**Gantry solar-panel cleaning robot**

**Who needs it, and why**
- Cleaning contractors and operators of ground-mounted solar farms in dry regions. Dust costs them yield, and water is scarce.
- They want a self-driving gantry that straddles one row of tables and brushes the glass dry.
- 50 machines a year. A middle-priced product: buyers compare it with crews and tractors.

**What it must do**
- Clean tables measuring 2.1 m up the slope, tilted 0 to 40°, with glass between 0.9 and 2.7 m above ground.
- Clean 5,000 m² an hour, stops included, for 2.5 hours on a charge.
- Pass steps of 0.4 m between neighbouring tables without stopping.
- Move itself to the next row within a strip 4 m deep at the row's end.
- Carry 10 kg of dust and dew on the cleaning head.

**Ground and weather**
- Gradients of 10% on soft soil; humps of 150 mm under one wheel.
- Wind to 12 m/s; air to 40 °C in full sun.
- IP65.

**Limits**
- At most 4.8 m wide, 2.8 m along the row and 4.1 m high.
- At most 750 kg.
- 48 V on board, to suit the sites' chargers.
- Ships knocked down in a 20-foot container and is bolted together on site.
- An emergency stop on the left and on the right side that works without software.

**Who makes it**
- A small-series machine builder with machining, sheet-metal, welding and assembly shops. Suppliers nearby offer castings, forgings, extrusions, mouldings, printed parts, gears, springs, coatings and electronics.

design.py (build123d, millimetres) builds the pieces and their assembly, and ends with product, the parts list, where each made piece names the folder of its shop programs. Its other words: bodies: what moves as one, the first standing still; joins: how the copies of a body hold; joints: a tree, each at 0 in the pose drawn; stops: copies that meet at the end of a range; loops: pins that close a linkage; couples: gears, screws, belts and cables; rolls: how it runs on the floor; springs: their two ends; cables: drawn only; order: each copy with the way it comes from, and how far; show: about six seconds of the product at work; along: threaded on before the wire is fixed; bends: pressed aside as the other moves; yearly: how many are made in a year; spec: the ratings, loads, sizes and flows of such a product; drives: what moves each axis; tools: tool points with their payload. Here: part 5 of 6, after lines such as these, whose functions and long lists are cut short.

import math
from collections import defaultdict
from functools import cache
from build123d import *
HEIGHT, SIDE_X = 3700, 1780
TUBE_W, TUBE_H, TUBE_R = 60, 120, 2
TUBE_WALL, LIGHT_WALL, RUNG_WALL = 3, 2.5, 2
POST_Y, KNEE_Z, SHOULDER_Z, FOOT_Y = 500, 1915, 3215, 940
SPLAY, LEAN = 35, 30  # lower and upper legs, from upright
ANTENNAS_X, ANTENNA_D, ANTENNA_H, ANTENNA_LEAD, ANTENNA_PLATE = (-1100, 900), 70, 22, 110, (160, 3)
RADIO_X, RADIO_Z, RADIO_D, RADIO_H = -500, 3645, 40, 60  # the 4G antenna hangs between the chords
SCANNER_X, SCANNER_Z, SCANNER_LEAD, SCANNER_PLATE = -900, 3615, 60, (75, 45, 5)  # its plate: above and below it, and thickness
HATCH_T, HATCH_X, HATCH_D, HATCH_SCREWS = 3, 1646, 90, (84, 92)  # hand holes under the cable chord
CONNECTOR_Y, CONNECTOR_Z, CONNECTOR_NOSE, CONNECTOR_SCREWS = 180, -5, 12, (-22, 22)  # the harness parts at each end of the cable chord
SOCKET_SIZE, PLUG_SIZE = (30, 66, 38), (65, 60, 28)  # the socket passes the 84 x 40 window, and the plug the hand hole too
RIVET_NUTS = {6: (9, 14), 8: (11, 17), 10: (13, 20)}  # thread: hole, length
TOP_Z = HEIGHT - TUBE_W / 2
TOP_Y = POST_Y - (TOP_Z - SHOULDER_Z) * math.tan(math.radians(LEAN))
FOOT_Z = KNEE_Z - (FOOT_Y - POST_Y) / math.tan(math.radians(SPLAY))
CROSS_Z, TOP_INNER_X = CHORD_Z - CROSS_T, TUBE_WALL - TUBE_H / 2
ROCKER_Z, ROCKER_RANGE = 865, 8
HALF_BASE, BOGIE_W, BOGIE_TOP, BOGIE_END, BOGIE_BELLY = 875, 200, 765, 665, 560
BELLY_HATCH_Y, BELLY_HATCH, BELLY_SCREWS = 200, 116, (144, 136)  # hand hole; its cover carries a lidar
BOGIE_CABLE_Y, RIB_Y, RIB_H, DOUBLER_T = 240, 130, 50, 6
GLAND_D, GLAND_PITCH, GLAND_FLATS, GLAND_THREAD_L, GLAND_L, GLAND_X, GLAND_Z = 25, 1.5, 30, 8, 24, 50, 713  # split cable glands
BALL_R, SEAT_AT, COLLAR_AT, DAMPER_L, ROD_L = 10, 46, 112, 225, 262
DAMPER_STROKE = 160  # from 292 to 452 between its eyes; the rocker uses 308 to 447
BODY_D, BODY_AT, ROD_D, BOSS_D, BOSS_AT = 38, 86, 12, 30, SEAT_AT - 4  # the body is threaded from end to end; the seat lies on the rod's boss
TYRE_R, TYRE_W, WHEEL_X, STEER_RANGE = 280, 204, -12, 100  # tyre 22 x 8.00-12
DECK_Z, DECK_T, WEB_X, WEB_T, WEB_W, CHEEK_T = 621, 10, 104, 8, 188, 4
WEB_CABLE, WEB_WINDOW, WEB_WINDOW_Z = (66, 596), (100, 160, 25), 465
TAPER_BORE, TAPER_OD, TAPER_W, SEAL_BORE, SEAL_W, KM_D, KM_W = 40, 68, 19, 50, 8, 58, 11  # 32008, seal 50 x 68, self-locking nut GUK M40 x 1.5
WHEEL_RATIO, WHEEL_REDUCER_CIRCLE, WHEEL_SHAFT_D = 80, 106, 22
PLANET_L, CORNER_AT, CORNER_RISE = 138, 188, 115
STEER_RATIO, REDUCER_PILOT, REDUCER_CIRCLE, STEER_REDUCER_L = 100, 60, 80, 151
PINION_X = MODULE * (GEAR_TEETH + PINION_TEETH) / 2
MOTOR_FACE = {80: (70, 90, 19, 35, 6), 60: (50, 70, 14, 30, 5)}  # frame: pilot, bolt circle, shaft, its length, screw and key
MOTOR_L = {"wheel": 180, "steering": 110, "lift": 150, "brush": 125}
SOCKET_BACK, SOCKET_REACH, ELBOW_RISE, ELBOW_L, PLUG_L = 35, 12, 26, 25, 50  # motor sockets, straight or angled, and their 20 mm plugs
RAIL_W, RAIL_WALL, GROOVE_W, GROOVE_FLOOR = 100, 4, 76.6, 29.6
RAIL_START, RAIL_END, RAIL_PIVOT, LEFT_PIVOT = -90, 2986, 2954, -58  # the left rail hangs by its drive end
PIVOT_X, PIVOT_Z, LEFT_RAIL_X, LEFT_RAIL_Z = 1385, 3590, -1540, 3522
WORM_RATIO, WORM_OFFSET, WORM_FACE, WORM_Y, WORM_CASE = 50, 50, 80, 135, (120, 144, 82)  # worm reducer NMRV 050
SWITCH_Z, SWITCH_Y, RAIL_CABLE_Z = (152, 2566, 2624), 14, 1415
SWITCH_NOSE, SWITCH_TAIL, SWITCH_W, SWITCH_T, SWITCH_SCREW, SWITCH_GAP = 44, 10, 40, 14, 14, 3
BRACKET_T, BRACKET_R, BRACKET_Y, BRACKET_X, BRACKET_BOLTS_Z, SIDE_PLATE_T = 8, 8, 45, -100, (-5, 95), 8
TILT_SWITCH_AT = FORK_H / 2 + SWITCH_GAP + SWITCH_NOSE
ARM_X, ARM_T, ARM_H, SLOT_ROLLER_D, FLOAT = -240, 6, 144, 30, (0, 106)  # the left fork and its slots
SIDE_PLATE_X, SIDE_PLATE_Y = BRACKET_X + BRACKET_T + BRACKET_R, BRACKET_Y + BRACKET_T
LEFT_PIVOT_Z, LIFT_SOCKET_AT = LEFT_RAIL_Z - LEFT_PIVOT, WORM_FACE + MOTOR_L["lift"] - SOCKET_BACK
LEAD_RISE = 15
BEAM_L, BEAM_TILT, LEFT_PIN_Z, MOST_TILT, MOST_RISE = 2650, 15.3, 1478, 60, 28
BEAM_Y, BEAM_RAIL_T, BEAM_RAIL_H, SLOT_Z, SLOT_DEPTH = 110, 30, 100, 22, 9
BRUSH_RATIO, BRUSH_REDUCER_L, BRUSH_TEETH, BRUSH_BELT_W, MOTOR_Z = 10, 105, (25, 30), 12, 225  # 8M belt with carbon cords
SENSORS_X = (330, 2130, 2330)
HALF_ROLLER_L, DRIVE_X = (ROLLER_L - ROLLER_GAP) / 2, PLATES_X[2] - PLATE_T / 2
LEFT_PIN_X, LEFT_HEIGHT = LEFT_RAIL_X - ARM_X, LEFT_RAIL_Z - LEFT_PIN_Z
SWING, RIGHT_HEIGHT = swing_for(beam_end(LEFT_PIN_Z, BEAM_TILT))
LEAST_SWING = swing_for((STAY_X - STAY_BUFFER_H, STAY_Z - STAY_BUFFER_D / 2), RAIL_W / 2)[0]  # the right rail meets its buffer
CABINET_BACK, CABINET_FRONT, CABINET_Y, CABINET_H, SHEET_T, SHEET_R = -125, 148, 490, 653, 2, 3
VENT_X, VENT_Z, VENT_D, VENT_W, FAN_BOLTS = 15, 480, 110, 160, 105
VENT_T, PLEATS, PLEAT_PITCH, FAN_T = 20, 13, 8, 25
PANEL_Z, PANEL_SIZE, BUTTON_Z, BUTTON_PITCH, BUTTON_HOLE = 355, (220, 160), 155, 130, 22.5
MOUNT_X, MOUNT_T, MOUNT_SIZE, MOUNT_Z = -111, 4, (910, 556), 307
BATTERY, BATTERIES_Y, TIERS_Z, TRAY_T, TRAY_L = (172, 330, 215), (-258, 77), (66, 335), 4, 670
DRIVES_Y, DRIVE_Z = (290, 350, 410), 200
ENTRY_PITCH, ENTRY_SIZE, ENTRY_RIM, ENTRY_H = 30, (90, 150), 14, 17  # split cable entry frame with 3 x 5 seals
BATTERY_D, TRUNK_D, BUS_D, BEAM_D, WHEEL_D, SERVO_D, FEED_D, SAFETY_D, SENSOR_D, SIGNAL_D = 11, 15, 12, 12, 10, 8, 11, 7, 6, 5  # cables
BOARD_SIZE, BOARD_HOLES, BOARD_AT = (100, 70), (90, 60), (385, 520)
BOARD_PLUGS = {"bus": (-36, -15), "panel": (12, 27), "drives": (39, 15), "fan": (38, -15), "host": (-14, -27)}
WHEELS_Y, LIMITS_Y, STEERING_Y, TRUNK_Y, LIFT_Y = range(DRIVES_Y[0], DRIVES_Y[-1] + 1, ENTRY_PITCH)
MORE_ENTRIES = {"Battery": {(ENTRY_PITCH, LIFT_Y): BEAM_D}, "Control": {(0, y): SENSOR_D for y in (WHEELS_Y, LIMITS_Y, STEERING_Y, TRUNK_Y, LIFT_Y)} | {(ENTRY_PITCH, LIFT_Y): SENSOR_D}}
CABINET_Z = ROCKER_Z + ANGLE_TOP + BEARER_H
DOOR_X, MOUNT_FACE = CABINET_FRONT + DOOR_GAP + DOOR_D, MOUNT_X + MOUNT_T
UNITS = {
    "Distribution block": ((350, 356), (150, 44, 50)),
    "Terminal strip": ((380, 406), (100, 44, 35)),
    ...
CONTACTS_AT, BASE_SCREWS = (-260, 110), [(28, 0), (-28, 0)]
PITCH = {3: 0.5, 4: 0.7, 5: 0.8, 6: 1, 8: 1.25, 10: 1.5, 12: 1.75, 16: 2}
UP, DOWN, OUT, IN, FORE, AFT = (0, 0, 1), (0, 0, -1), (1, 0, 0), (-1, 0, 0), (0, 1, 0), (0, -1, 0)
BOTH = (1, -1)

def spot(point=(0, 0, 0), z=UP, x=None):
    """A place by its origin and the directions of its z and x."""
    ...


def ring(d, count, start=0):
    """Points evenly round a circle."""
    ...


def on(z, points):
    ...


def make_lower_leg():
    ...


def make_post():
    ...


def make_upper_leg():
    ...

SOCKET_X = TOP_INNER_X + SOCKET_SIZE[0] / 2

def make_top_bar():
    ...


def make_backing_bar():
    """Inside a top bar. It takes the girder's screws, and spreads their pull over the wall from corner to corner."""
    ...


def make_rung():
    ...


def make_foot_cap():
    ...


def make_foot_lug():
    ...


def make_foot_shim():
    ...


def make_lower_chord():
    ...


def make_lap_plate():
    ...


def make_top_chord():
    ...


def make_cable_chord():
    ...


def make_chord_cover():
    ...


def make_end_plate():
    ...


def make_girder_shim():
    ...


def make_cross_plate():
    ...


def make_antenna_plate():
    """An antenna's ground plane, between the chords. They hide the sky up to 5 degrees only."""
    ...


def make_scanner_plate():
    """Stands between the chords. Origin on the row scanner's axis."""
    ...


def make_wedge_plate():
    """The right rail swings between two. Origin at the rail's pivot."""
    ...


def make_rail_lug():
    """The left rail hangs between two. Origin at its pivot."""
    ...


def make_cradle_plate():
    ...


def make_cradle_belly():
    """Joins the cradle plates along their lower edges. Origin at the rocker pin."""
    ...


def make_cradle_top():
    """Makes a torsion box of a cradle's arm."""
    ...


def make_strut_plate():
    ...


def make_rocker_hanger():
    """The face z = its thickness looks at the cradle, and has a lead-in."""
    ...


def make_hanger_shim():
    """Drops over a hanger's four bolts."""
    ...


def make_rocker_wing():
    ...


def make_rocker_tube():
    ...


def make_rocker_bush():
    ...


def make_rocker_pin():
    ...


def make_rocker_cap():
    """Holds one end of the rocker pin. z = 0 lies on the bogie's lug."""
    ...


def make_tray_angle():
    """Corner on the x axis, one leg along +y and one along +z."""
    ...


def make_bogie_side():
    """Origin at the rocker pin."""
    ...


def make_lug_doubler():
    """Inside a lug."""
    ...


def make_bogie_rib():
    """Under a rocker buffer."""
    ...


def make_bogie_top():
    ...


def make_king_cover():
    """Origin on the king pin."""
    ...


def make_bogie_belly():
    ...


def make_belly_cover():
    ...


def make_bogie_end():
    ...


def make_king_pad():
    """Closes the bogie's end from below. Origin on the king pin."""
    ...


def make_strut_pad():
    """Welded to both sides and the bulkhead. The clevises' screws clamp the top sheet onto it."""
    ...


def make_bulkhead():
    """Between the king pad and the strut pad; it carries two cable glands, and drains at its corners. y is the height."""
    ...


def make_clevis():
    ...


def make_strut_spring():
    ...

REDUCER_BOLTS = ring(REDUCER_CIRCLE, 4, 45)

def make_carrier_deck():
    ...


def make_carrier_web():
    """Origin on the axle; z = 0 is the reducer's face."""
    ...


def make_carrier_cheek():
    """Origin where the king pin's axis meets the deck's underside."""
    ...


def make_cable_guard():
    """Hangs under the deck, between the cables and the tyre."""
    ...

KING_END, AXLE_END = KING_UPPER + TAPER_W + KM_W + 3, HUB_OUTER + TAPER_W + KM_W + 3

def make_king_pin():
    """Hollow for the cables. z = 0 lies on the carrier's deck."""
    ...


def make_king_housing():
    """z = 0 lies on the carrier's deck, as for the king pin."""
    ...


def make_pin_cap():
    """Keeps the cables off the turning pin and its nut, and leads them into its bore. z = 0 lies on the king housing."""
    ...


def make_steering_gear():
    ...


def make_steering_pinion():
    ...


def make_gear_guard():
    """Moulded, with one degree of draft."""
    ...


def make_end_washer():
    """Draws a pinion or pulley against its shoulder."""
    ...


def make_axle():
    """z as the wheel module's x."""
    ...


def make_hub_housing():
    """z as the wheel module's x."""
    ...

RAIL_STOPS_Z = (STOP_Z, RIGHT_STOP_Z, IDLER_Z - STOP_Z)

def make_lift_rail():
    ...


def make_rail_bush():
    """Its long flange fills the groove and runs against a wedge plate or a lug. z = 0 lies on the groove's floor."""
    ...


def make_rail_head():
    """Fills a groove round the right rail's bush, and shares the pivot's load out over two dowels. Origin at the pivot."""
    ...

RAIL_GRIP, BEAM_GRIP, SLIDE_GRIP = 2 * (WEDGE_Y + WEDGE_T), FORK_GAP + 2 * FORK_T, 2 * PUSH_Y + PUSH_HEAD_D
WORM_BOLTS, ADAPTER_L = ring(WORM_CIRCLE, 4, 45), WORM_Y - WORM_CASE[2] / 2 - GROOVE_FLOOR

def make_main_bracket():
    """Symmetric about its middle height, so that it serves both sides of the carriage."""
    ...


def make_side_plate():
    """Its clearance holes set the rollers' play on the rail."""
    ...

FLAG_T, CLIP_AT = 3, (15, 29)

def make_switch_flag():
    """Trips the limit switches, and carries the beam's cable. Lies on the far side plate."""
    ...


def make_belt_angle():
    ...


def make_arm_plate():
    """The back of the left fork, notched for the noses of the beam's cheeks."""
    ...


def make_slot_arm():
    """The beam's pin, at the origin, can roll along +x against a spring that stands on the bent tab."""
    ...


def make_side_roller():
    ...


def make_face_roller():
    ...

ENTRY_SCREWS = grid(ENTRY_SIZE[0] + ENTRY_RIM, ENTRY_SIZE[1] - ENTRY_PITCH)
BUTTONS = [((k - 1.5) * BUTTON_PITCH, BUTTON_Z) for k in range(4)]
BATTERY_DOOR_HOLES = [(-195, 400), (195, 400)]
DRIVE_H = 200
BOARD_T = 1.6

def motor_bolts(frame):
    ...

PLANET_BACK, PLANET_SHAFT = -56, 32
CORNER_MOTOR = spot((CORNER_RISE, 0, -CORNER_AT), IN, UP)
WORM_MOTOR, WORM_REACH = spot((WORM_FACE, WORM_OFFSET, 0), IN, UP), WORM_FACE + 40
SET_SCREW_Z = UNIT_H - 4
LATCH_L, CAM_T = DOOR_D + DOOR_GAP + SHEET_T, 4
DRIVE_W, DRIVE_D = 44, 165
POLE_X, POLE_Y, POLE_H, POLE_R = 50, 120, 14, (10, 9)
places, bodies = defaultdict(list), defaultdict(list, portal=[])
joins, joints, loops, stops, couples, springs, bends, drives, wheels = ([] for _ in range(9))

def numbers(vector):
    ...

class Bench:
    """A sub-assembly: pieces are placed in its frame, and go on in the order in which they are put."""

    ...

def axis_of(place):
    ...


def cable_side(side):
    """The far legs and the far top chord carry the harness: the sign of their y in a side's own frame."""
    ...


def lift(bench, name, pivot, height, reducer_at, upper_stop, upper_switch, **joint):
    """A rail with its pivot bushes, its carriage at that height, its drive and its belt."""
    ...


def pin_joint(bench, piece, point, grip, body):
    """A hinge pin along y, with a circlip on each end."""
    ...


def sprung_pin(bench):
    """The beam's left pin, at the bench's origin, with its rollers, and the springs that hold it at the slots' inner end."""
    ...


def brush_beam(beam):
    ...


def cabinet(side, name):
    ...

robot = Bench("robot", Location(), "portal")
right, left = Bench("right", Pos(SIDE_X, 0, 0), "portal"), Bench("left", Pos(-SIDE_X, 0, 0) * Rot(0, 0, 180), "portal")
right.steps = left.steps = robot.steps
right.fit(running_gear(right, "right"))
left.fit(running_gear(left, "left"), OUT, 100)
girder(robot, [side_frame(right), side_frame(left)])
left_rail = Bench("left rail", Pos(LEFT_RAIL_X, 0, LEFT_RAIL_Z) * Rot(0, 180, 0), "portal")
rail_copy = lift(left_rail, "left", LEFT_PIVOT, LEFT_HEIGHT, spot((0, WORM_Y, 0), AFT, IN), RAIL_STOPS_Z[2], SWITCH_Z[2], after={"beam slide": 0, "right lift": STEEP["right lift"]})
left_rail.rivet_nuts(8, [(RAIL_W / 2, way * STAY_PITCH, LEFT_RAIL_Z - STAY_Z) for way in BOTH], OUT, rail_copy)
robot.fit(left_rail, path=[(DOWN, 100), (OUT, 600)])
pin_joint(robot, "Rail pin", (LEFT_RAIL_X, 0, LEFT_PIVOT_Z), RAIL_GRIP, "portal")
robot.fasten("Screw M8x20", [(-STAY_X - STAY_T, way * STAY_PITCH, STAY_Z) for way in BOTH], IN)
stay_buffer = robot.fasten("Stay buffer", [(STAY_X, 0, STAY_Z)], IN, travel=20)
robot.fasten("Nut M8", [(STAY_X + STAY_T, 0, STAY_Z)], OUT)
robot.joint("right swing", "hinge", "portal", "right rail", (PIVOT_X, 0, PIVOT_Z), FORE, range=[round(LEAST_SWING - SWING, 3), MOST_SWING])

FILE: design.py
right_rail = Bench("right rail", Pos(PIVOT_X, 0, PIVOT_Z) * Rot(0, SWING, 0) * Pos(0, 0, -RAIL_PIVOT), "right rail")
rail_copy = lift(right_rail, "right", RAIL_PIVOT, RIGHT_HEIGHT, spot((0, WORM_Y, 0), FORE, UP), RAIL_STOPS_Z[1], SWITCH_Z[1], after={"beam slide": 70, "left lift": -950})
stops.append({"joint": "right swing", "at": round(LEAST_SWING - SWING, 3), "between": [rail_copy, *stay_buffer]})
right_rail.grommet(30, (RAIL_W / 2, 0, RAIL_CABLE_Z), OUT, rail_copy)
FLAG_FACE = SIDE_PLATE_Y + SIDE_PLATE_T + FLAG_T
right_rail.put("Cable clip", spot((CLIP_AT[0], FLAG_FACE, RIGHT_HEIGHT + CLIP_AT[1]), FORE), FORE, 10, "right carriage")
right_rail.fasten("Screw M3x6", [(CLIP_AT[0] + 16, FLAG_FACE + 3, RIGHT_HEIGHT + CLIP_AT[1])], FORE, "right carriage")
robot.fit(right_rail, DOWN, 250)
pin_joint(robot, "Rail pin", (PIVOT_X, 0, PIVOT_Z), RAIL_GRIP, "portal")

beam = Bench("brush beam", Pos(LEFT_PIN_X, 0, LEFT_PIN_Z) * Rot(0, -BEAM_TILT, 0), "beam")
slider = Bench("slider", Pos(LEFT_PIN_X, 0, LEFT_PIN_Z), "slider")
slider.steps = robot.steps
slider.joint("beam slide", "slide", "left carriage", "slider", (0, 0, 0), IN, range=list(FLOAT))
slider.joint("beam pin", "hinge", "slider", "beam", (0, 0, 0), AFT, range=[-MOST_TILT - BEAM_TILT - 1, round(MOST_RISE - BEAM_TILT, 1)])
stops.extend({"joint": "beam slide", "at": at, "between": ["Slot roller-1", "Slot arm-1"]} for at in FLOAT)
loops.append({"between": ["beam", "right carriage"], "at": beam.point((BEAM_L, 0, 0)), "axis": FORE})
brush_beam(beam)
robot.fit(beam, DOWN, 120)
sprung_pin(slider)
pin_joint(robot, "Beam pin", beam.point((BEAM_L, 0, 0)), BEAM_GRIP, "right carriage")
right_box, left_box = cabinet(right, "Battery"), cabinet(left, "Control")

# ---------------------------------------------------------------- Cables; none is shown

GREY, RED, BLUE, YELLOW = "#a0a0a2 rubber", "#b02a22 rubber", "#27407a rubber", "#d8b821 rubber"
BEND = 3.3  # radius, in diameters
PLUG_Z, DRIVE_TOP, DRIVE_FRONT, BOARD_TOP = DRIVE_Z - DRIVE_H / 2 - 12, DRIVE_Z + DRIVE_H / 2, MOUNT_FACE + DRIVE_D, MOUNT_X + 10 + BOARD_T + 6
LOOP_Z, LOOP_X = 820, 115  # lowest point of the beam's hanging loop, and its fixed leg behind the rail
KING_LOOP = 70  # between their two glands a wheel's cables lie in a turn over the king pin, which gives them 700 to twist in
# Lanes: x in a side frame's post, then y and height in the harness connectors. The beam's is on the right; the scanner's and the antennas' on the left.
LANES = {"trunk": (32, 158, 1), "bus": (5, 173, 1), "lidar": (-12, 183, 1), "scanner": (21, 190, 1), "antenna 0": (15, 197, 1), "antenna 1": (-30, 204, 1),
         "beam": (18, 170, -13), "lift": (-5, 182, -13), "switch 0": (-18, 190, -13), "switch 1": (-24, 197, -13), "radio": (-36, 204, -13)}
SOCKET_TURN = 205  # a lead turns into the socket where its x and y add up to this
WEAVE, WEAVE_PITCH, WEAVE_Z = (-12, 48), 200, 18  # the leads that cross the girder weave from side to side under the chord's roof, for slack
SERVICE_LOOP, LOOP_Y, LOOP_FLOOR = 160, (148, 238), -19  # those that leave it run on past their hole, and come back in a loop


def run(bench, *corners, body=None):
    return [(body or bench.body, Vector(bench.point(p))) for p in corners]


def cable(d, corners, finish=GREY):
    """A cable through corners, each rounded."""
    ways = [(b - a).normalized() for (_, a), (_, b) in zip(corners, corners[1:])]
    through = [(*corners[0], ways[0])]
    for (body, corner), a, b in zip(corners[1:], ways, ways[1:]):
        reach = BEND * d * math.tan(math.radians(a.get_angle(b)) / 2)
        through += [(body, corner - a * reach, a), (body, corner + b * reach, b)]
    through.append((*corners[-1], ways[-1]))
    apart = [point for point, before in zip(through[1:], through) if (point[1] - before[1]).length > 0.5]
    return {"d": d, "finish": finish, "through": [[body, numbers(p), numbers(way)] for body, p, way in through[:1] + apart]}


def terminal(unit, along=0):
    (y, z), (_, _, depth) = UNITS[unit]
    return MOUNT_FACE + depth, y + along, z


def board_terminal(plug):
    return BOARD_TOP, *(middle + place for middle, place in zip(BOARD_AT, BOARD_PLUGS[plug]))


def jumper(box, d, a, b, finish=BLUE, x=None):
    """Between two terminals that face the door."""
    x = x or max(a[0], b[0]) + BEND * d + 2
    return cable(d, run(box, a, (x, *a[1:]), (x, *b[1:]), b), finish)


def to_wheel(side, box, along, kind):
    """From a drive, through the bogie and a king pin, to a wheel's or a steering motor. Robot cable, for 360 degrees of twist a metre."""
    name, way = f"{side.name} {'front' if along > 0 else 'rear'}", 1 if kind == "steering" else -1
    x, y = along * ENTRY_PITCH, STEERING_Y if way > 0 else WHEELS_Y
    hole, pin, top = (along * 10 + way * 4, BOGIE_CABLE_Y + way * 7), along * HALF_BASE, BOGIE_TOP - 15 - way * 5
    corners = run(box, (x, y, PLUG_Z)) + run(side, (x, y, 1075), (*hole, 975), (*hole, BOGIE_END + 30))
    turn = [(-GLAND_X, -260, GLAND_Z), (-GLAND_X, -150, GLAND_Z), (-GLAND_X, -80, top), (-GLAND_X, KING_LOOP, top), (6 + KING_LOOP, KING_LOOP, top), (6 + KING_LOOP, 0, top), (6, 0, top)]
    corners += run(side, *[(way * u, pin + along * v, z) for u, v, z in turn], body=f"{side.name} bogie")
    v, z = WEB_CABLE
    if way > 0:
        socket_y, socket_z = 30 + ELBOW_RISE, DECK_Z - STEER_REDUCER_L - MOTOR_L["steering"] + SOCKET_BACK + ELBOW_L
        last = [(PINION_X + 5, v, z), (PINION_X, socket_y, socket_z + PLUG_L + 10), (PINION_X, socket_y, socket_z)]
    else:
        socket_x, socket_z = WEB_X + WEB_T + CORNER_AT - ELBOW_L, TYRE_R + CORNER_RISE + MOTOR_L["wheel"] - SOCKET_BACK
        last = [(WEB_X + 52, -v, z), (socket_x - PLUG_L - 15, -40 - ELBOW_RISE, socket_z), (socket_x, -40 - ELBOW_RISE, socket_z)]
    corners += run(side, *[(u, pin + v, z) for u, v, z in [(0, way * 6, z), (WEB_X - 20, way * v, z), *last]], body=f"{name} carrier")
    return cable(SERVO_D if way > 0 else WHEEL_D, corners)


def in_the_leg(side, lane, low):
    """Along the cradle at that height, and up inside the far leg and post to the harness socket."""
    (x, y, z), foot = LANES[lane], FOOT_Y - 28
    leg = [(540, low), (850, ROCKER_Z + 312), (foot, FOOT_Z - 36), (foot, FOOT_Z + 28 / math.tan(math.radians(SPLAY))), (POST_Y, KNEE_Z), (POST_Y, SHOULDER_Z)]
    top = [(SOCKET_TURN - y, TOP_Y, TOP_Z + z), (SOCKET_TURN - y, y, TOP_Z + z), (TOP_INNER_X + SOCKET_SIZE[0], y, TOP_Z + z)]
    return run(side, *[(u, cable_side(side) * v, w) for u, v, w in [(x, *corner) for corner in leg] + top])


def up_the_frame(side, entry, lane):
    """From a seal in the cabinet's floor to the harness socket."""
    low = CABINET_Z - 113 + 0.6 * cable_side(side) * (entry[1] - 365)
    return run(side, (*entry, CABINET_Z - 30), (LANES[lane][0], entry[1], low)) + in_the_leg(side, lane, low)


def from_plug(side, lane):
    """Out of a harness plug's back, and straight over the hand hole."""
    (_, y, z), back = LANES[lane], SIDE_X + TOP_INNER_X + CONNECTOR_NOSE - PLUG_SIZE[0]
    return run(robot, *[(cable_side(side) * x, y, TOP_Z + z) for x in (back, HATCH_X - HATCH_D / 2)])


def across(d, lane):
    """Along the cable chord, from one harness plug to the other."""
    count = 2 * HATCH_X // WEAVE_PITCH - 1
    weave = [(((count - 1) / 2 - k) * WEAVE_PITCH, LANES[lane][1] + WEAVE[k % 2], TOP_Z + WEAVE_Z) for k in range(count)]
    return cable(d, from_plug(right, lane) + run(robot, *weave) + from_plug(left, lane)[::-1])


def out_of_chord(side, lane, z, x, y):
    """From a harness plug along the chord, round a service loop, and out of its inner face at x."""
    past, (near, far) = x - cable_side(side) * SERVICE_LOOP, LOOP_Y
    return from_plug(side, lane) + run(robot, (past, near, TOP_Z + LOOP_FLOOR), (past, far, TOP_Z + LOOP_FLOOR), (x, far, TOP_Z + z), (x, y, TOP_Z + z))


def into_rail(side, rail, lane, z, x, y):
    """From a harness plug down into a rail, at (x, y) of its section."""
    return out_of_chord(side, lane, z, rail.point((x, y, RAIL_END if side is right else RAIL_START))[0], y)


def from_lift_drive(side, box, d, x, lane):
    return cable(d, run(box, (x, LIFT_Y, PLUG_Z)) + up_the_frame(side, (x, LIFT_Y), lane))


def to_switch(side, box, rail, k, z):
    x, rail_x, y = (2 * k - 1) * ENTRY_PITCH, 41 if side is right else -32, (SWITCH_Y if side is right else 4) - 7 * k
    drive = run(box, (2 + 10 * k, LIFT_Y, DRIVE_TOP), (2 + 10 * k, LIFT_Y, DRIVE_TOP + 24), (2 + 10 * k, LIMITS_Y, DRIVE_TOP + 24), (x, LIMITS_Y, PLUG_Z))
    inside = run(rail, (rail_x, y, z + (300 if side is right else -60)), (min(rail_x, 22), SWITCH_Y, z), (RAIL_W / 2, SWITCH_Y, z))
    return [cable(SENSOR_D, drive + up_the_frame(side, (x, LIMITS_Y), f"switch {k}")), cable(SENSOR_D, into_rail(side, rail, f"switch {k}", 6 * k - 18, rail_x, y) + inside)]


def to_the_floor(unit, along, entry):
    """In the left cabinet, from a terminal to a seal."""
    (front, y, z), low = terminal(unit, along), 45 + (sum(entry) - WHEELS_Y) / 4
    return run(left_box, (front, y, z), (90, y, z), (90, y, low), (90, entry[1] - 45, low), (*entry, low))


def to_the_girder(unit, along, entry, lane, rise, lead, end):
    """From a unit in the left cabinet to the end point, between the top chords; it leaves the chord by lead before it."""
    x, z = end[0] - lead, end[1]
    return [cable(SENSOR_D, to_the_floor(unit, along, entry) + up_the_frame(left, entry, lane)),
            cable(SENSOR_D, out_of_chord(left, lane, rise, x, 100) + run(robot, (x, 0, z), (end[0], 0, z)))]


def girder_cables():
    """Coaxial leads to the three antennas, and the row scanner's Ethernet."""
    found, r = [], ANTENNA_D / 2
    for k, (x, entry_y) in enumerate(zip(ANTENNAS_X, (WHEELS_Y, LIMITS_Y))):
        found += to_the_girder("RTK receiver", 46 - 12 * k, (0, entry_y), f"antenna {k}", LEAD_RISE, ANTENNA_LEAD - r, (x - r, TOP_Z + LEAD_RISE))
    found += to_the_girder("RTK receiver", 22, (0, LIFT_Y), "radio", -LEAD_RISE, ANTENNA_LEAD - RADIO_D / 2, (RADIO_X - RADIO_D / 2, RADIO_Z - 20))
    return found + to_the_girder("Navigation computer", -60, (ENTRY_PITCH, LIFT_Y), "scanner", -LEAD_RISE, SCANNER_LEAD, (SCANNER_X, SCANNER_Z))


def lidar_cables():
    """Ethernet that carries the power too, from the computer to each lidar."""
    def drop(side):
        x, y = -3, BOGIE_CABLE_Y - 16
        return run(side, (x, y, 975)) + run(side, (x, y, BOGIE_END), (0, BELLY_HATCH_Y, BOGIE_BELLY + 40), (0, BELLY_HATCH_Y, BOGIE_BELLY - HATCH_T), body=f"{side.name} bogie")

    return [
        cable(SENSOR_D, to_the_floor("Navigation computer", -20, (0, STEERING_Y)) + run(left, (0, STEERING_Y, 1075)) + drop(left)),
        cable(SENSOR_D, to_the_floor("Navigation computer", -40, (0, TRUNK_Y)) + up_the_frame(left, (0, TRUNK_Y), "lidar")),
        across(SENSOR_D, "lidar"),
        cable(SENSOR_D, drop(right)[::-1] + in_the_leg(right, "lidar", 1060)),
    ]


def door_run(box, *corners):
    return run(box, *[(DOOR_X - 32, y, z) for y, z in corners], body=box.name.split()[0] + " door")


def beam_cables():
    edge, (first, second, box_x) = BEAM_Y + BEAM_RAIL_T + 15, SENSORS_X
    x, y, z = CLIP_AT[0], FLAG_FACE + 8, RIGHT_HEIGHT + CLIP_AT[1]
    corners = into_rail(right, right_rail, "beam", -3, 34, -3)
    corners += run(right_rail, (34, -3, 2000), (-20, -3, 1700), (-20, -3, RAIL_CABLE_Z), (LOOP_X, -3, RAIL_CABLE_Z), (LOOP_X, y, RAIL_CABLE_Z - 200), (LOOP_X, y, LOOP_Z), (x, y, LOOP_Z))
    corners += run(right_rail, (x, y, z - 80), (x, y, z + 56), (-90, edge + 30, z + 56), body="right carriage") + run(beam, (BEAM_L - 150, edge + 20, 0), (box_x + 55, edge, 0))
    socket = (DRIVE_X - BRUSH_REDUCER_L - MOTOR_L["brush"] + SOCKET_BACK, 40 + SOCKET_REACH, MOTOR_Z)
    return [
        from_lift_drive(right, right_box, BEAM_D, ENTRY_PITCH, "beam"),
        cable(BEAM_D, corners),
        cable(WHEEL_D, run(beam, (socket[0], edge, 40), (socket[0], edge, 75), (socket[0], 94, MOTOR_Z - 60), (socket[0], 94, MOTOR_Z), socket)),
        cable(SIGNAL_D, run(beam, (box_x + 55, edge, -15), (BEAM_L - TILT_SWITCH_AT - SWITCH_TAIL, edge, -15))),
        cable(SIGNAL_D, run(beam, (box_x - 55, edge, 0), (second + 18, edge, 0))),
        cable(SIGNAL_D, run(beam, (second - 18, edge - 12, 0), (first + 18, edge - 12, 0))),
    ]


def lift_cables():
    under, socket, reach = RAIL_START - 36, 30 + SOCKET_REACH, 30 + SOCKET_REACH + PLUG_L + BEND * SERVO_D
    down = into_rail(right, right_rail, "lift", 7, 34, -16)
    down += run(right_rail, (34, -16, under), *[(WORM_OFFSET, WORM_Y + y, z) for y, z in ((reach, under), (reach, LIFT_SOCKET_AT), (socket, LIFT_SOCKET_AT))])
    top = out_of_chord(left, "lift", 0, LEFT_RAIL_X + LIFT_SOCKET_AT, WORM_Y - reach)
    top += run(left_rail, *[(-LIFT_SOCKET_AT, WORM_Y - y, -WORM_OFFSET) for y in (reach, socket)])
    return [cable(SERVO_D, down), cable(SERVO_D, top)] + [from_lift_drive(side, box, SERVO_D, -ENTRY_PITCH, "lift") for side, box in ((right, right_box), (left, left_box))]


def strip_terminal(along):
    return terminal("Terminal strip", along)


def cabinet_cables(side, box):
    """What both cabinets have: trunk and bus; the drives' supply, safety and CAN leads; the board's, and the fan's."""
    (front, _, z), bus = terminal("Distribution block"), strip_terminal(0)
    trunk = run(box, (front, TRUNK_Y + 15, z), (ENTRY_PITCH, TRUNK_Y + 15, z), (ENTRY_PITCH, TRUNK_Y, DRIVE_TOP))
    found = [cable(TRUNK_D, trunk + up_the_frame(side, (ENTRY_PITCH, TRUNK_Y), "trunk")),
             cable(BUS_D, run(box, bus, (-ENTRY_PITCH, *bus[1:])) + up_the_frame(side, (-ENTRY_PITCH, TRUNK_Y), "bus"))]
    for y, end in zip(DRIVES_Y, map(strip_terminal, (-28, -16, 30))):
        found.append(cable(FEED_D, run(box, (front, y, z), (-19, y, z), (-19, y, DRIVE_TOP)), RED))
        found.append(cable(SAFETY_D, run(box, end, (46, *end[1:]), (46, y, DRIVE_TOP + 30), (46, y, DRIVE_TOP)), YELLOW))
    taps = [(DRIVE_FRONT, y, DRIVE_TOP - 30 * k) for k, y in enumerate(DRIVES_Y[::-1], 1)]
    found += [jumper(box, SIGNAL_D, a, b) for a, b in zip([board_terminal("drives")] + [(x, y, z - 15) for x, y, z in taps], taps)]
    found += [jumper(box, SIGNAL_D, board_terminal("bus"), strip_terminal(-36)), jumper(box, SIGNAL_D, board_terminal("panel"), strip_terminal(12), x=-25)]
    (x, y, z), fan_y = board_terminal("fan"), CABINET_Y - SHEET_T - VENT_T - FAN_T / 2
    return found + [cable(4, run(box, (x, y, z), (VENT_X - 80, y, z), (VENT_X - 80, fan_y, z), (VENT_X - 60, fan_y, z)), BLUE)]


def to_the_door(box, start, x, over, hinge_y, low):
    """From a terminal, under the roof, and down beside the hinge, where the cable twists as the door swings."""
    return run(box, start, (x, *start[1:]), (x, start[1], over), (x, hinge_y, over), (x, hinge_y, low))


def battery_cables(box):
    """The four batteries face the same way, plus toward +y. Each plus goes to the next minus: lower tier first, then the upper one."""
    x, (low, high) = MOUNT_FACE + BATTERY[0] / 2 + POLE_X, (tier + BATTERY[2] + POLE_H / 2 for tier in TIERS_Z)
    (plus_r, minus_r), (minus_1, plus_1, minus_2, plus_2) = POLE_R, (y + way * POLE_Y for y in BATTERIES_Y for way in (-1, 1))
    fuse, minus_bar, (key, stop) = terminal("Main fuse", -15), terminal("Distribution block", -72), BATTERY_DOOR_HOLES
    charge, control, tap, back = (terminal("Battery fuse block", along) for along in (-10, -1, 6, 13))
    return [
        cable(BATTERY_D, run(box, (x + minus_r, minus_1, low), (95, minus_1, low), (95, 258, low - 60), (95, 258, minus_bar[2]), minus_bar), "black rubber"),
        *[cable(BATTERY_D, run(box, (x, plus_1 + plus_r, z), (x, minus_2 - minus_r, z)), RED) for z in (low, high)],
        jumper(box, BATTERY_D, (x + plus_r, plus_2, low), (x + minus_r, minus_1, high), RED, 120),
        cable(BATTERY_D, run(box, (x, plus_2 + plus_r, high), (x, fuse[1], high), (x, *fuse[1:]), fuse), RED),
        jumper(box, BATTERY_D, terminal("Main fuse", 15), terminal("Isolator", -10), RED),
        jumper(box, BATTERY_D, terminal("Isolator", 15), terminal("Main contactor", 4), RED, 10),
        jumper(box, BATTERY_D, terminal("Main contactor", -14), terminal("Distribution block", -44), RED, 10),
        jumper(box, 6, terminal("Isolator", 24), tap, RED, 24),
        jumper(box, 6, back, terminal("Distribution block", -30), "black rubber"),
        jumper(box, 4, strip_terminal(-44), terminal("Main contactor", 22), YELLOW, -20),
        cable(FEED_D, to_the_door(box, charge, 115, 605, -455, 60) + run(box, (115, -350, 60), (115, *CONTACTS_AT), (DOOR_X, *CONTACTS_AT), body="right door"), RED),
        cable(4, to_the_door(box, control, 100, 590, -432, 260) + door_run(box, (key[0], 260), (key[0], key[1] - 10)), RED),
        cable(4, to_the_door(box, strip_terminal(20), 90, 580, -435, 230) + door_run(box, (-400, 230), (-400, key[1]), (key[0] - 10, key[1])), RED),
        cable(SAFETY_D, to_the_door(box, strip_terminal(42), 80, 570, -445, 190) + door_run(box, (stop[0], 190), (stop[0], stop[1] - 10)), YELLOW),
    ]


def fused(along):
    return terminal("Control fuse block", along)


def control_cables(box):
    computer, relay, (start, lamp, reset, stop) = terminal("Navigation computer", -90), terminal("Safety relay", -14), (y for y, _ in BUTTONS)
    return [
        jumper(box, FEED_D, strip_terminal(-44), terminal("DC converter", 60), RED, 15),
        jumper(box, SAFETY_D, terminal("DC converter", -60), fused(26), RED),
        jumper(box, SIGNAL_D, fused(0), terminal("Navigation computer", 20), RED),
        jumper(box, SAFETY_D, fused(-24), terminal("Safety relay", 14), RED),
        jumper(box, SAFETY_D, fused(13), strip_terminal(-6), RED, 35),
        jumper(box, FEED_D, terminal("Safety relay"), strip_terminal(20), YELLOW, 70),
        jumper(box, SIGNAL_D, terminal("Navigation computer", 90), terminal("RTK receiver", -50)),
        jumper(box, SIGNAL_D, terminal("Navigation computer", 60), board_terminal("host"), x=10),
        cable(SIGNAL_D, run(box, computer, (95, *computer[1:]), (95, -440, computer[2]), (95, -440, 260)) + door_run(box, (-400, 260), (-400, PANEL_Z), (10 - PANEL_SIZE[0] / 2, PANEL_Z)), BLUE),
        cable(SAFETY_D, run(box, relay, (95, *relay[1:]), (95, -440, relay[2]), (95, -440, 60)) + door_run(box, (-400, 60), (stop, 60), (stop, BUTTON_Z - 10)), YELLOW),
        cable(SIGNAL_D, door_run(box, (stop - 10, BUTTON_Z), (reset + 10, BUTTON_Z)), YELLOW),
        cable(SIGNAL_D, to_the_door(box, strip_terminal(42), 105, 600, -452, BUTTON_Z) + door_run(box, (-400, BUTTON_Z), (start - 10, BUTTON_Z)), BLUE),
        cable(SIGNAL_D, door_run(box, (start + 10, BUTTON_Z), (lamp - 10, BUTTON_Z)), BLUE),
    ]


def all_cables():
    found = [across(TRUNK_D, "trunk"), across(BUS_D, "bus"), *girder_cables()]
    for side, box, rail, heights in ((right, right_box, right_rail, SWITCH_Z[1::-1]), (left, left_box, left_rail, SWITCH_Z[::2])):
        found += [to_wheel(side, box, along, kind) for along in BOTH for kind in ("wheel", "steering")]
        found += [lead for k, height in enumerate(heights) for lead in to_switch(side, box, rail, k, height)] + cabinet_cables(side, box)
    return found + lift_cables() + beam_cables() + lidar_cables() + battery_cables(right_box) + control_cables(left_box)


# ---------------------------------------------------------------- Materials and bought parts

ALUMINIUM, PROFILE, SHEET, STEEL = "aluminium 6061-T6", "aluminium 6063-T6", "aluminium 5052-H32", "structural steel S355"
STAINLESS, TOUGH = "stainless steel 304", "alloy steel 42CrMo4"
FRAME_GREY, BOGIE_GREY, CRADLE_GREY, CABINET_WHITE, HOOD_GREY = "#bfc0c2 paint", "#d0d0d2 paint", "#58585a paint", "#ececec paint", "#989490 paint"

MADE = [
    (ALUMINIUM, FRAME_GREY, "Lower leg, Post, Upper leg, Top bar, Rung, Foot cap, Foot lug, Lower chord, Lap plate, Top chord, Cable chord, End plate, Cross plate, Antenna plate, Scanner plate, Wedge plate, Rail lug"),
    (STEEL, CRADLE_GREY, "Cradle plate, Cradle belly, Cradle top, Strut plate"),
    (STEEL, BOGIE_GREY, "Rocker hanger, Rocker wing, Rocker tube, Bogie side, Lug doubler, Bogie rib, Bogie top, Bogie belly, Bogie end, King pad, Bulkhead, Strut pad, Carrier deck, Carrier web, Carrier cheek"),
    (ALUMINIUM, "aluminium", "Backing bar, Tray angle, Bearer, Clevis, King housing, Pin cap, Hub housing, Side plate, Pulley housing, Tapped housing, Worm adapter, Rail head, Belt backing, Beam cheek, Cross bar, Drive plate, Control plate, Battery plate"),
    (ALUMINIUM, HOOD_GREY, "Bearing plate"),
    (ALUMINIUM, BOGIE_GREY, "Rocker cap"),
    (PROFILE, "aluminium", "Lift rail, Beam rail"),
    (SHEET, "aluminium", "Hanger shim, Foot shim, Girder shim, Cable guard, Fork, Belt cover, Battery tray"),
    (SHEET, CRADLE_GREY, "Rail stay"),
    (SHEET, FRAME_GREY, "Chord cover"),
    (SHEET, BOGIE_GREY, "Belly cover, King cover"),
    (SHEET, HOOD_GREY, "Hood"),
    (SHEET, CABINET_WHITE, "Cabinet shell, Cabinet floor, Lintel, Seal rim, Roof, Vent hood, Control door, Battery door"),
    (ALUMINIUM, CABINET_WHITE, "Mount boss"),
    (TOUGH, "zinc steel", "Rocker pin, Rail pin, King pin, Axle, Drive shaft, Idler shaft"),
    ("steel C45", "blackened steel", "Steering gear, Steering pinion"),
    (STAINLESS, "stainless steel", "Main bracket, Switch flag, Belt angle, Arm plate, Slot arm, Battery strap, Beam pin, Slide pin, Idle spindle, Middle spindle, Drive spindle, End washer, Pulley spacer"),
    ("phosphor bronze", "bronze", "Rocker bush, Rail bush, Beam bush, Slot roller"),
    ("acetal (POM)", "#b8b8b8 plastic", "Side roller, Face roller, Slide pad, Push rod"),
    ("ASA", "#d0d0d2 plastic", "Gear guard"),
    ("spring steel", "#18181a paint", "Strut spring"),
    ("spring steel", "zinc steel", "Push spring"),
    ("FR4", "green", "IO board"),
]

pieces = {name: {"folder": name.lower().replace(" ", "_").replace("-", "_"), "material": material, "finish": finish} for material, finish, names in MADE for name in names.split(", ")}


def threads(d, points, depth, way=DOWN, male=False, pitch=None):
    return [{"male": male, "d": d, "pitch": pitch or PITCH[d], "from": numbers(p), "to": numbers(Vector(p) + Vector(way) * depth)} for p in points]


def flange_threads(frame, place):
    return threads(MOTOR_FACE[frame][4], [(place * Pos(x, y)).position for x, y in motor_bolts(frame)], 14, axis_of(place))


def bought(label, *parts):
    """A unit's parts: name, finish, material, grams and, if it has any, threads."""
    for name, finish, material, grams, *tapped in parts:
        pieces[name] = {"bought": label, "finish": finish, "material": material, "grams": grams, **({"threads": tapped[0]} if tapped else {})}


ORIGIN, BLACK = [(0, 0, 0)], "#1b1b1d paint"
pieces["King pin"]["threads"] = threads(TAPER_BORE, [(0, 0, KING_END)], KM_W + 4, male=True, pitch=1.5)
pieces["Axle"]["threads"] = threads(TAPER_BORE, [(0, 0, AXLE_END)], KM_W + 4, male=True, pitch=1.5)
STANDARD = {"Screw": "ISO4762", "Button screw": "ISO7380", "Countersunk": "ISO10642", "Bolt": "ISO4017", "Nut": "ISO7040", "Tapping screw": "TAPPING"}
for name in places:
    kind, _, size = name.rpartition(" ")
    if kind in STANDARD:
        pieces[name] = {"bought": f"{STANDARD[kind]} {size}", "finish": "stainless steel", "material": STAINLESS}
for name, label in (("Stop pin", "ISO2338 12x20"), ("Head dowel", "ISO2338 16x100"), ("Ledge dowel", "ISO2338 12x32"), ("Thin nut M8", "ISO4035 M8"), ("Washer M10", "ISO7089 M10"), ("Set screw", "ISO4026 M6x6"), ("Standoff", "STANDOFF M3x10"), ("Bearing 6200 inner", "BEARING 6200"), ("Bearing 6200 outer", "BEARING 6200"),
                    ("Bearing 6004 inner", "BEARING 6004"), ("Bearing 6004 outer", "BEARING 6004")):
    pieces[name] = {"bought": label}
for size, length, grams in (("6x6", 20, 5), ("6x6", 28, 8), ("8x7", 50, 21)):
    bought(f"parallel key DIN 6885 A {size}x{length}", (f"Key {length}", "steel", "steel C45", grams))
bought("spring pin ISO 8752 12x24, stainless", ("Spring pin", "stainless steel", "stainless spring steel 301", 12))
bought("grease nipple DIN 71412 A M6x1, stainless", ("Grease nipple", "stainless steel", STAINLESS, 3, threads(6, ORIGIN, 5.5, male=True)))
for d, (_, length) in RIVET_NUTS.items():
    bought(f"flush rivet nut M{d}, stainless", (f"Rivet nut M{d}", "stainless steel", STAINLESS, d - 2, threads(d, ORIGIN, length)))
bought("shoulder screw ISO 7379 10x12, M8", ("Shoulder screw", "stainless steel", STAINLESS, 22, threads(8, [(0, 0, -12)], 13, male=True)))
bought("spacer washer 10.2x15x3, stainless", ("Roller shim", "stainless steel", STAINLESS, 2))
bought("spacer sleeve 5.3x10x31, aluminium", ("Cover spacer", "aluminium", ALUMINIUM, 5))
bought("spacer ring 20.2x26x2, stainless", ("Spindle spacer", "stainless steel", STAINLESS, 3))
for d, size, grams in ((6, "6.5x10x55.2", 6), (8, "8.5x14x19", 5)):
    bought(f"spacer sleeve {size}, aluminium", (f"Crush sleeve {d}", "aluminium", ALUMINIUM, grams))
bought("bonded sealing washer M8, stainless with EPDM", ("Sealing washer", "stainless steel", STAINLESS, 2))
bought("circlip DIN 471 20x1.2, stainless", ("Circlip", "stainless steel", "stainless spring steel 301", 2))
bought("self-locking bearing nut GUK M40x1.5, with nylon insert", ("Lock nut", "zinc steel", "steel C45", 100, threads(TAPER_BORE, ORIGIN, KM_W, UP, pitch=1.5)))
bought("thin lock nut M20x1.5", ("Thin nut M20", "nickel", "brass C360", 7, threads(20, ORIGIN, 4, UP, pitch=1.5)))
bought("fixing nut M22x1 for panel controls", ("Thin nut M22", "black plastic", "PA6", 2, threads(22, ORIGIN, 5, UP, pitch=1)))
bought("slot nut M6 for 8 mm T-slots", ("Slot nut", "stainless steel", STAINLESS, 12, threads(6, [(0, 0, 2)], 7.5)))
bought("taper roller bearing 32008, 40x68x19", ("Bearing 32008 inner", "steel", "bearing steel 100Cr6", 175), ("Bearing 32008 outer", "steel", "bearing steel 100Cr6", 100))
bought("radial shaft seal 50x68x8, NBR", ("Shaft seal", "black rubber", "rubber NBR", 18))
bought("Nilos ring 32008 XAV", ("Nilos ring", "zinc steel", "steel DC01", 6))
bought("V-ring for a 146 shaft, NBR, flat series", ("V-ring", "black rubber", "rubber NBR", 18))
bought("wheel 22x8.00-12: tubeless tyre on an aluminium rim, 4 x 100", ("Tyre", "#18181a rubber", "rubber NR", 6600), ("Rim", "#c8c8ca paint", "aluminium A356", 3000))
bought("ribbed plug 30", ("Hub plug", "grey plastic", "HDPE", 4))
bought("rubber buffer 100x35 with M10 stud", ("Rocker buffer", "black rubber", "rubber NR", 410, threads(10, ORIGIN, 16, male=True)))
bought("rubber buffer 40x15 with M8 stud", ("Stay buffer", "black rubber", "rubber NR", 45, threads(8, ORIGIN, 18, male=True)))
bought("stop sleeve 10.2x25x15, steel with a rubber sheath", ("Lift buffer", "black rubber", "steel C45", 28))
bought(f"coil-over oil damper with ball eyes and slotted spring seat, {DAMPER_STROKE} stroke",
       ("Damper body", BLACK, ALUMINIUM, 420, threads(BODY_D, [(0, 0, -BODY_AT)], DAMPER_L - BODY_AT, male=True, pitch=1.5)),
       ("Damper rod", BLACK, "steel C45", 330), ("Damper ball", "steel", "bearing steel 100Cr6", 25), ("Spring seat", "brass", ALUMINIUM, 95))
bought("spring collar 78, M38x1.5", ("Spring collar", "brass", ALUMINIUM, 75, threads(BODY_D, [(0, 0, 4)], 12, pitch=1.5)))
bought("servo motor 48 V 750 W 2.4 N m 3000 rpm, frame 80, with spring brake and encoder, IP65", ("Wheel motor", BLACK, ALUMINIUM, 2600), ("Wheel motor rotor", "steel", "steel C45", 900))
bought("servo motor 48 V 750 W 2.4 N m 3000 rpm, frame 80, with encoder, IP65", ("Brush motor", BLACK, ALUMINIUM, 1900), ("Brush motor rotor", "steel", "steel C45", 700))
bought("servo motor 48 V 200 W 0.64 N m 3000 rpm, frame 60, with multi-turn absolute encoder, IP65", ("Steering motor", "#c4c4c6 paint", ALUMINIUM, 750), ("Steering motor rotor", "steel", "steel C45", 280))
bought("servo motor 48 V 400 W 1.27 N m 3000 rpm, frame 60, with spring brake and absolute encoder, IP65", ("Lift motor", BLACK, ALUMINIUM, 1350), ("Lift motor rotor", "steel", "steel C45", 420))
bought("right-angle planetary reducer 80:1, size 90, 120 N m",
       ("Wheel reducer", "#c2b068 paint", "steel C45", 2900, threads(8, on(0, ring(WHEEL_REDUCER_CIRCLE, 4, 45)), 18)), ("Wheel reducer bevel", BLACK, ALUMINIUM, 1700, flange_threads(80, CORNER_MOTOR)),
       ("Wheel reducer input", "steel", "steel C45", 350), ("Wheel reducer output", "steel", TOUGH, 1100))
for name, ratio, frame, length, finish, grams in (("Steering", STEER_RATIO, 60, STEER_REDUCER_L, "#505050 paint", 2400), ("Brush", BRUSH_RATIO, 80, BRUSH_REDUCER_L, BLACK, 1700)):
    bought(f"planetary reducer {ratio}:1, size 90",
           (f"{name} reducer", finish, ALUMINIUM, grams, threads(6, on(0, REDUCER_BOLTS), 14) + flange_threads(frame, Pos(0, 0, -length))),
           (f"{name} reducer input", "steel", "steel C45", 220), (f"{name} reducer output", "steel", TOUGH, 800, threads(6, [(0, 0, PLANET_SHAFT)], 16)))
bought("worm gearbox NMRV 050, 50:1, 70 N m, hollow shaft 25",
       ("Worm reducer", "#d0d0d2 paint", "aluminium A380", 2200,
        [tapped for side in BOTH for tapped in threads(8, on(side * WORM_CASE[2] / 2, WORM_BOLTS), 12, (0, 0, -side))] + flange_threads(60, WORM_MOTOR)),
       ("Worm reducer input", "steel", "steel C45", 400), ("Worm reducer wheel", "bronze", "phosphor bronze", 900))
bought("toothed pulley HTD 32-8M-30, bore 20 with keyway", ("Lift pulley", "aluminium", ALUMINIUM, 440))
bought("toothed pulley 25-8M-12, bore 20 with keyway", ("Motor pulley", "steel", "steel C45", 400))
bought("toothed pulley 30-8M-12 without flanges, bore 20 with keyway", ("Roller pulley", "steel", "steel C45", 570))
bought("toothed belt HTD 8M-30, polyurethane with steel cords, 5984 long", ("Lift belt", "black rubber", "TPU", 1150))
bought("toothed belt 800-8M-12, polyurethane with carbon cords", ("Brush belt", "black rubber", "TPU", 45))
bought("toothed tensioning clamp plate 8M-30", ("Belt jaw", "aluminium", ALUMINIUM, 100))
bought("self-aligning flange bearing UCFL204, sealed", ("Flange unit", "#8c8c8e paint", "cast iron", 320), ("Flange unit insert", "steel", "bearing steel 100Cr6", 160, threads(6, [(0, -16, SET_SCREW_Z)], 6, FORE)))
bought("solar brush roller 200 x 1159, 14 groups of soft nylon cloth strips on an aluminium core", ("Roller half", "#9c9c9e plastic", "PA6", 2900))
bought("lath brush 120 wide, back 40x8, soft nylon fibres 115 long", ("Stripe brush", "#9c9c9e plastic", "PA6", 70))
bought("ball-lock pin 8x56, stainless", ("Lock pin", "stainless steel", STAINLESS, 42))
bought("low GNSS antenna for RTK, 5 V, IP67", ("Antenna", "#bfc0c2 plastic", "ASA", 140, threads(10, ORIGIN, 14, UP)))
bought("4G puck antenna, 700 to 2700 MHz, IP67", ("Radio antenna", "#bfc0c2 plastic", "ASA", 70, threads(10, ORIGIN, 14, UP)))
bought("inductive switch 24 V, 8 mm range on all metals, lead at its back, IP67", ("Tilt switch", "#8c8c8e plastic", "PBT-GF30", 45))
bought("inductive limit switch 24 V, 8 mm range, IP67", ("Limit switch", "#8c8c8e plastic", "PBT-GF30", 45))
bought("ultrasonic distance sensor 24 V, 30 to 500 mm, IP67", ("Distance sensor", "black plastic", "PBT-GF30", 120))
bought("junction box with inclinometer 24 V, IP67", ("Beam box", "grey plastic", "PC", 260))
bought("split cable entry frame with 15 slit seals for 4 to 16 mm, IP66", ("Entry frame", "black plastic", "PA6-GF30", 150, threads(6, on(0, ENTRY_SCREWS), ENTRY_H - 1, UP)),
       *[(f"{name} entry seals", "grey rubber", "rubber EPDM", 180) for name in MORE_ENTRIES])
bought("keyed modular socket: 70 A, 16 A, signal, Ethernet and coaxial inserts",
       ("Harness socket", "grey plastic", "PC", 150, threads(4, [(SOCKET_X - TOP_INNER_X, y, TUBE_WALL - TUBE_W / 2 - CONNECTOR_Z) for y in CONNECTOR_SCREWS], 7.5, UP)))
bought("keyed modular plug with two catches, and the same inserts", ("Harness plug", "grey plastic", "PC", 150))
for d in (SERVO_D, WHEEL_D):
    bought(f"split cable gland M25x1.5 with strain relief, for a cable of {d}", (f"Cable gland {d}", "black plastic", "PA6", 16, threads(GLAND_D, ORIGIN, GLAND_THREAD_L, male=True, pitch=GLAND_PITCH)))
bought("cable clip 12, nylon", ("Cable clip", "grey plastic", "PA6", 3))
for hole in (20, 30, 50):
    bought(f"rubber grommet for a {hole} hole", (f"Grommet {hole}", "black rubber", "rubber EPDM", hole // 6))
bought("high-pressure fan 120x25, 24 V 11 W", ("Fan", "black plastic", "PBT-GF30", 190))
bought("pleated water-repellent air filter 120x20 with gasket, IP65", ("Vent filter", "black plastic", "ABS", 70))
bought("self-adhesive door gasket, EPDM foam", ("Door gasket", "black rubber", "foam", 50))
bought("weld-on hinge 60, aluminium: frame leaf", ("Fixed leaf", CABINET_WHITE, ALUMINIUM, 40))
bought("weld-on hinge 60, aluminium: door leaf", ("Door leaf", CABINET_WHITE, ALUMINIUM, 18))
bought("knurled hinge pin 6x60, stainless", ("Door pin", "stainless steel", STAINLESS, 15))
bought("quarter-turn latch with friction seal, square key", ("Latch", "chrome", "zinc", 40, threads(20, ORIGIN, LATCH_L - 1, male=True, pitch=1.5)), ("Latch spindle", "chrome", "zinc", 22, threads(5, [(0, 0, 0.2 - LATCH_L - CAM_T)], 12, UP)))
bought("latch cam 38", ("Latch cam", "zinc steel", "steel DC01", 20))
for name, label, colour in (("Green button", "push button 22, 24 V, start", "#2f7d3b"), ("Yellow lamp", "signal lamp 22, 24 V 0.5 W", "#d2c23a"), ("Black button", "push button 22, 24 V, reset", "#1b1b1d"),
                            ("Stop button", "emergency stop button 22, two break contacts, 24 V", "#b8233f"), ("Key switch", "key switch 22, 60 V 10 A", "#1b1b1d")):
    bought(label, (name, f"{colour} plastic", "PC", 50, threads(22, ORIGIN, 16, male=True, pitch=1)))
bought("touch panel 9 inch, 24 V 8 W, IP65", ("Touch panel", "#45474d plastic", "PC-ABS", 750), ("Touch panel glass", "#6fa3dc plastic", "glass", 90))
BASE_THREADS = threads(5, on(0, BASE_SCREWS), 12, UP)
bought("lidar 360 degrees with base gasket, power over Ethernet 4 W, IP67", ("Lidar", "black plastic", "PC", 400, BASE_THREADS))
bought("3D lidar 360 x 59 degrees, 40 m, power over Ethernet 7 W, IP67", ("Row scanner", "#8c8c8e plastic", "PC", 300, BASE_THREADS))
bought("charging contact block with base gasket and blocking diode, 60 V 30 A", ("Charging contacts", "black plastic", "PA6-GF30", 420, BASE_THREADS))
bought("two-axis servo drive 48 V, 2 x 20 A, 50 A peak, CAN, 24 V logic, safe torque off, brake outputs", ("Servo drive", "#2b2e33 paint", ALUMINIUM, 1000))
bought("lithium iron phosphate battery 12 V 107 Ah with protection and thermistor", ("Battery", "#2c3a52 plastic", "ABS", 10500))
for name, label, colour, grams in (("Distribution block", "fused distribution block 48 V 200 A, 4 ways of 16 to 63 A, with minus bar", "#33363b", 300),
                                   ("Terminal strip", "terminal strip with 24 four-wire ways, 17 A", "#8c8c8e", 120), ("Battery fuse block", "fuse block 80 V, a 40 A and a 10 A way", "#33363b", 70),
                                   ("Main fuse", "fuse 160 A 80 V in its holder", "#33363b", 110), ("Isolator", "battery isolator switch 60 V 200 A", "#b8233f", 260),
                                   ("Main contactor", "contactor 48 V 200 A, coil 24 V, with precharge resistor", "#1b1b1d", 430),
                                   ("Navigation computer", "fanless computer 24 V 45 W with gyroscope and three powered Ethernet ports", "#4a4e55", 1700),
                                   ("RTK receiver", "two-antenna RTK receiver with 4G modem, 24 V 5 W", "#d9d9d9", 450), ("DC converter", "converter 48 V to 24 V 15 A", "#a9acb0", 550),
                                   ("Control fuse block", "electronic fuse block 24 V, ways of 2, 4, 4 and 6 A", "#33363b", 160),
                                   ("Safety relay", "two-channel safety relay 24 V, four safety contacts of 6 A and a signal contact", "#d8b821", 250)):
    bought(label, (name, f"{colour} plastic", "PC-ABS V0", grams))


def copies(name, piece):
    return [place * piece for place in places[name]]


if __name__ == "__main__":
    assembly = Compound(children=[
        *copies("Bogie side", make_bogie_side()),  # Bogie side
        *copies("Bogie belly", make_bogie_belly()),  # Bogie belly
        *copies("Belly cover", make_belly_cover()),  # Belly cover
        *copies("King pad", make_king_pad()),  # King pad
        *copies("Bogie end", make_bogie_end()),  # Bogie end
        *copies("Bogie rib", make_bogie_rib()),  # Bogie rib
        *copies("Bogie top", make_bogie_top()),  # Bogie top
        *copies("Lug doubler", make_lug_doubler()),  # Lug doubler
        *copies("Strut pad", make_strut_pad()),  # Strut pad
        *copies("Bulkhead", make_bulkhead()),  # Bulkhead
        *copies("King cover", make_king_cover()),  # King cover
        *copies("King housing", make_king_housing()),  # King housing
        *copies("King pin", make_king_pin()),  # King pin
        *copies("Pin cap", make_pin_cap()),  # Pin cap
        *copies("Gear guard", make_gear_guard()),  # Gear guard
        *copies("Steering gear", make_steering_gear()),  # Steering gear
        *copies("Carrier deck", make_carrier_deck()),  # Carrier deck
        *copies("Carrier web", make_carrier_web()),  # Carrier web
        *copies("Carrier cheek", make_carrier_cheek()),  # Carrier cheek
        *copies("Cable guard", make_cable_guard()),  # Cable guard
        *copies("Steering pinion", make_steering_pinion()),  # Steering pinion
        *copies("End washer", make_end_washer()),  # End washer
        *copies("Hub housing", make_hub_housing()),  # Hub housing
        *copies("Axle", make_axle()),  # Axle
        *copies("Rocker wing", make_rocker_wing()),  # Rocker wing
        *copies("Rocker hanger", make_rocker_hanger()),  # Rocker hanger
        *copies("Hanger shim", make_hanger_shim()),  # Hanger shim
        *copies("Rocker tube", make_rocker_tube()),  # Rocker tube
        *copies("Rocker bush", make_rocker_bush()),  # Rocker bush
        *copies("Rocker pin", make_rocker_pin()),  # Rocker pin
        *copies("Rocker cap", make_rocker_cap()),  # Rocker cap
        *copies("Cradle plate", make_cradle_plate()),  # Cradle plate
        *copies("Cradle belly", make_cradle_belly()),  # Cradle belly
        *copies("Cradle top", make_cradle_top()),  # Cradle top
        *copies("Strut plate", make_strut_plate()),  # Strut plate
        *copies("Tray angle", make_tray_angle()),  # Tray angle
        *copies("Clevis", make_clevis()),  # Clevis
        *copies("Strut spring", make_strut_spring()),  # Strut spring
        *copies("Top bar", make_top_bar()),  # Top bar
        *copies("Backing bar", make_backing_bar()),  # Backing bar
        *copies("Upper leg", make_upper_leg()),  # Upper leg
        *copies("Post", make_post()),  # Post
        *copies("Lower leg", make_lower_leg()),  # Lower leg
        *copies("Foot cap", make_foot_cap()),  # Foot cap
        *copies("Foot lug", make_foot_lug()),  # Foot lug
        *copies("Foot shim", make_foot_shim()),  # Foot shim
        *copies("Rung", make_rung()),  # Rung
        *copies("End plate", make_end_plate()),  # End plate
        *copies("Girder shim", make_girder_shim()),  # Girder shim
        *copies("Cable chord", make_cable_chord()),  # Cable chord
        *copies("Top chord", make_top_chord()),  # Top chord
        *copies("Cross plate", make_cross_plate()),  # Cross plate
        *copies("Antenna plate", make_antenna_plate()),  # Antenna plate
        *copies("Scanner plate", make_scanner_plate()),  # Scanner plate
        *copies("Chord cover", make_chord_cover()),  # Chord cover
        *copies("Rail lug", make_rail_lug()),  # Rail lug
        *copies("Wedge plate", make_wedge_plate()),  # Wedge plate
        *copies("Lower chord", make_lower_chord()),  # Lower chord
        *copies("Lap plate", make_lap_plate()),  # Lap plate
        *copies("Lift rail", make_lift_rail()),  # Lift rail
        *copies("Arm plate", make_arm_plate()),  # Arm plate
        *copies("Slot arm", make_slot_arm()),  # Slot arm
        *copies("Main bracket", make_main_bracket()),  # Main bracket
        *copies("Face roller", make_face_roller()),  # Face roller
        *copies("Side plate", make_side_plate()),  # Side plate
        *copies("Switch flag", make_switch_flag()),  # Switch flag
        *copies("Side roller", make_side_roller()),  # Side roller
        *copies("Belt angle", make_belt_angle()),  # Belt angle
        *copies("Rail bush", make_rail_bush()),  # Rail bush
        *copies("Rail head", make_rail_head()),  # Rail head
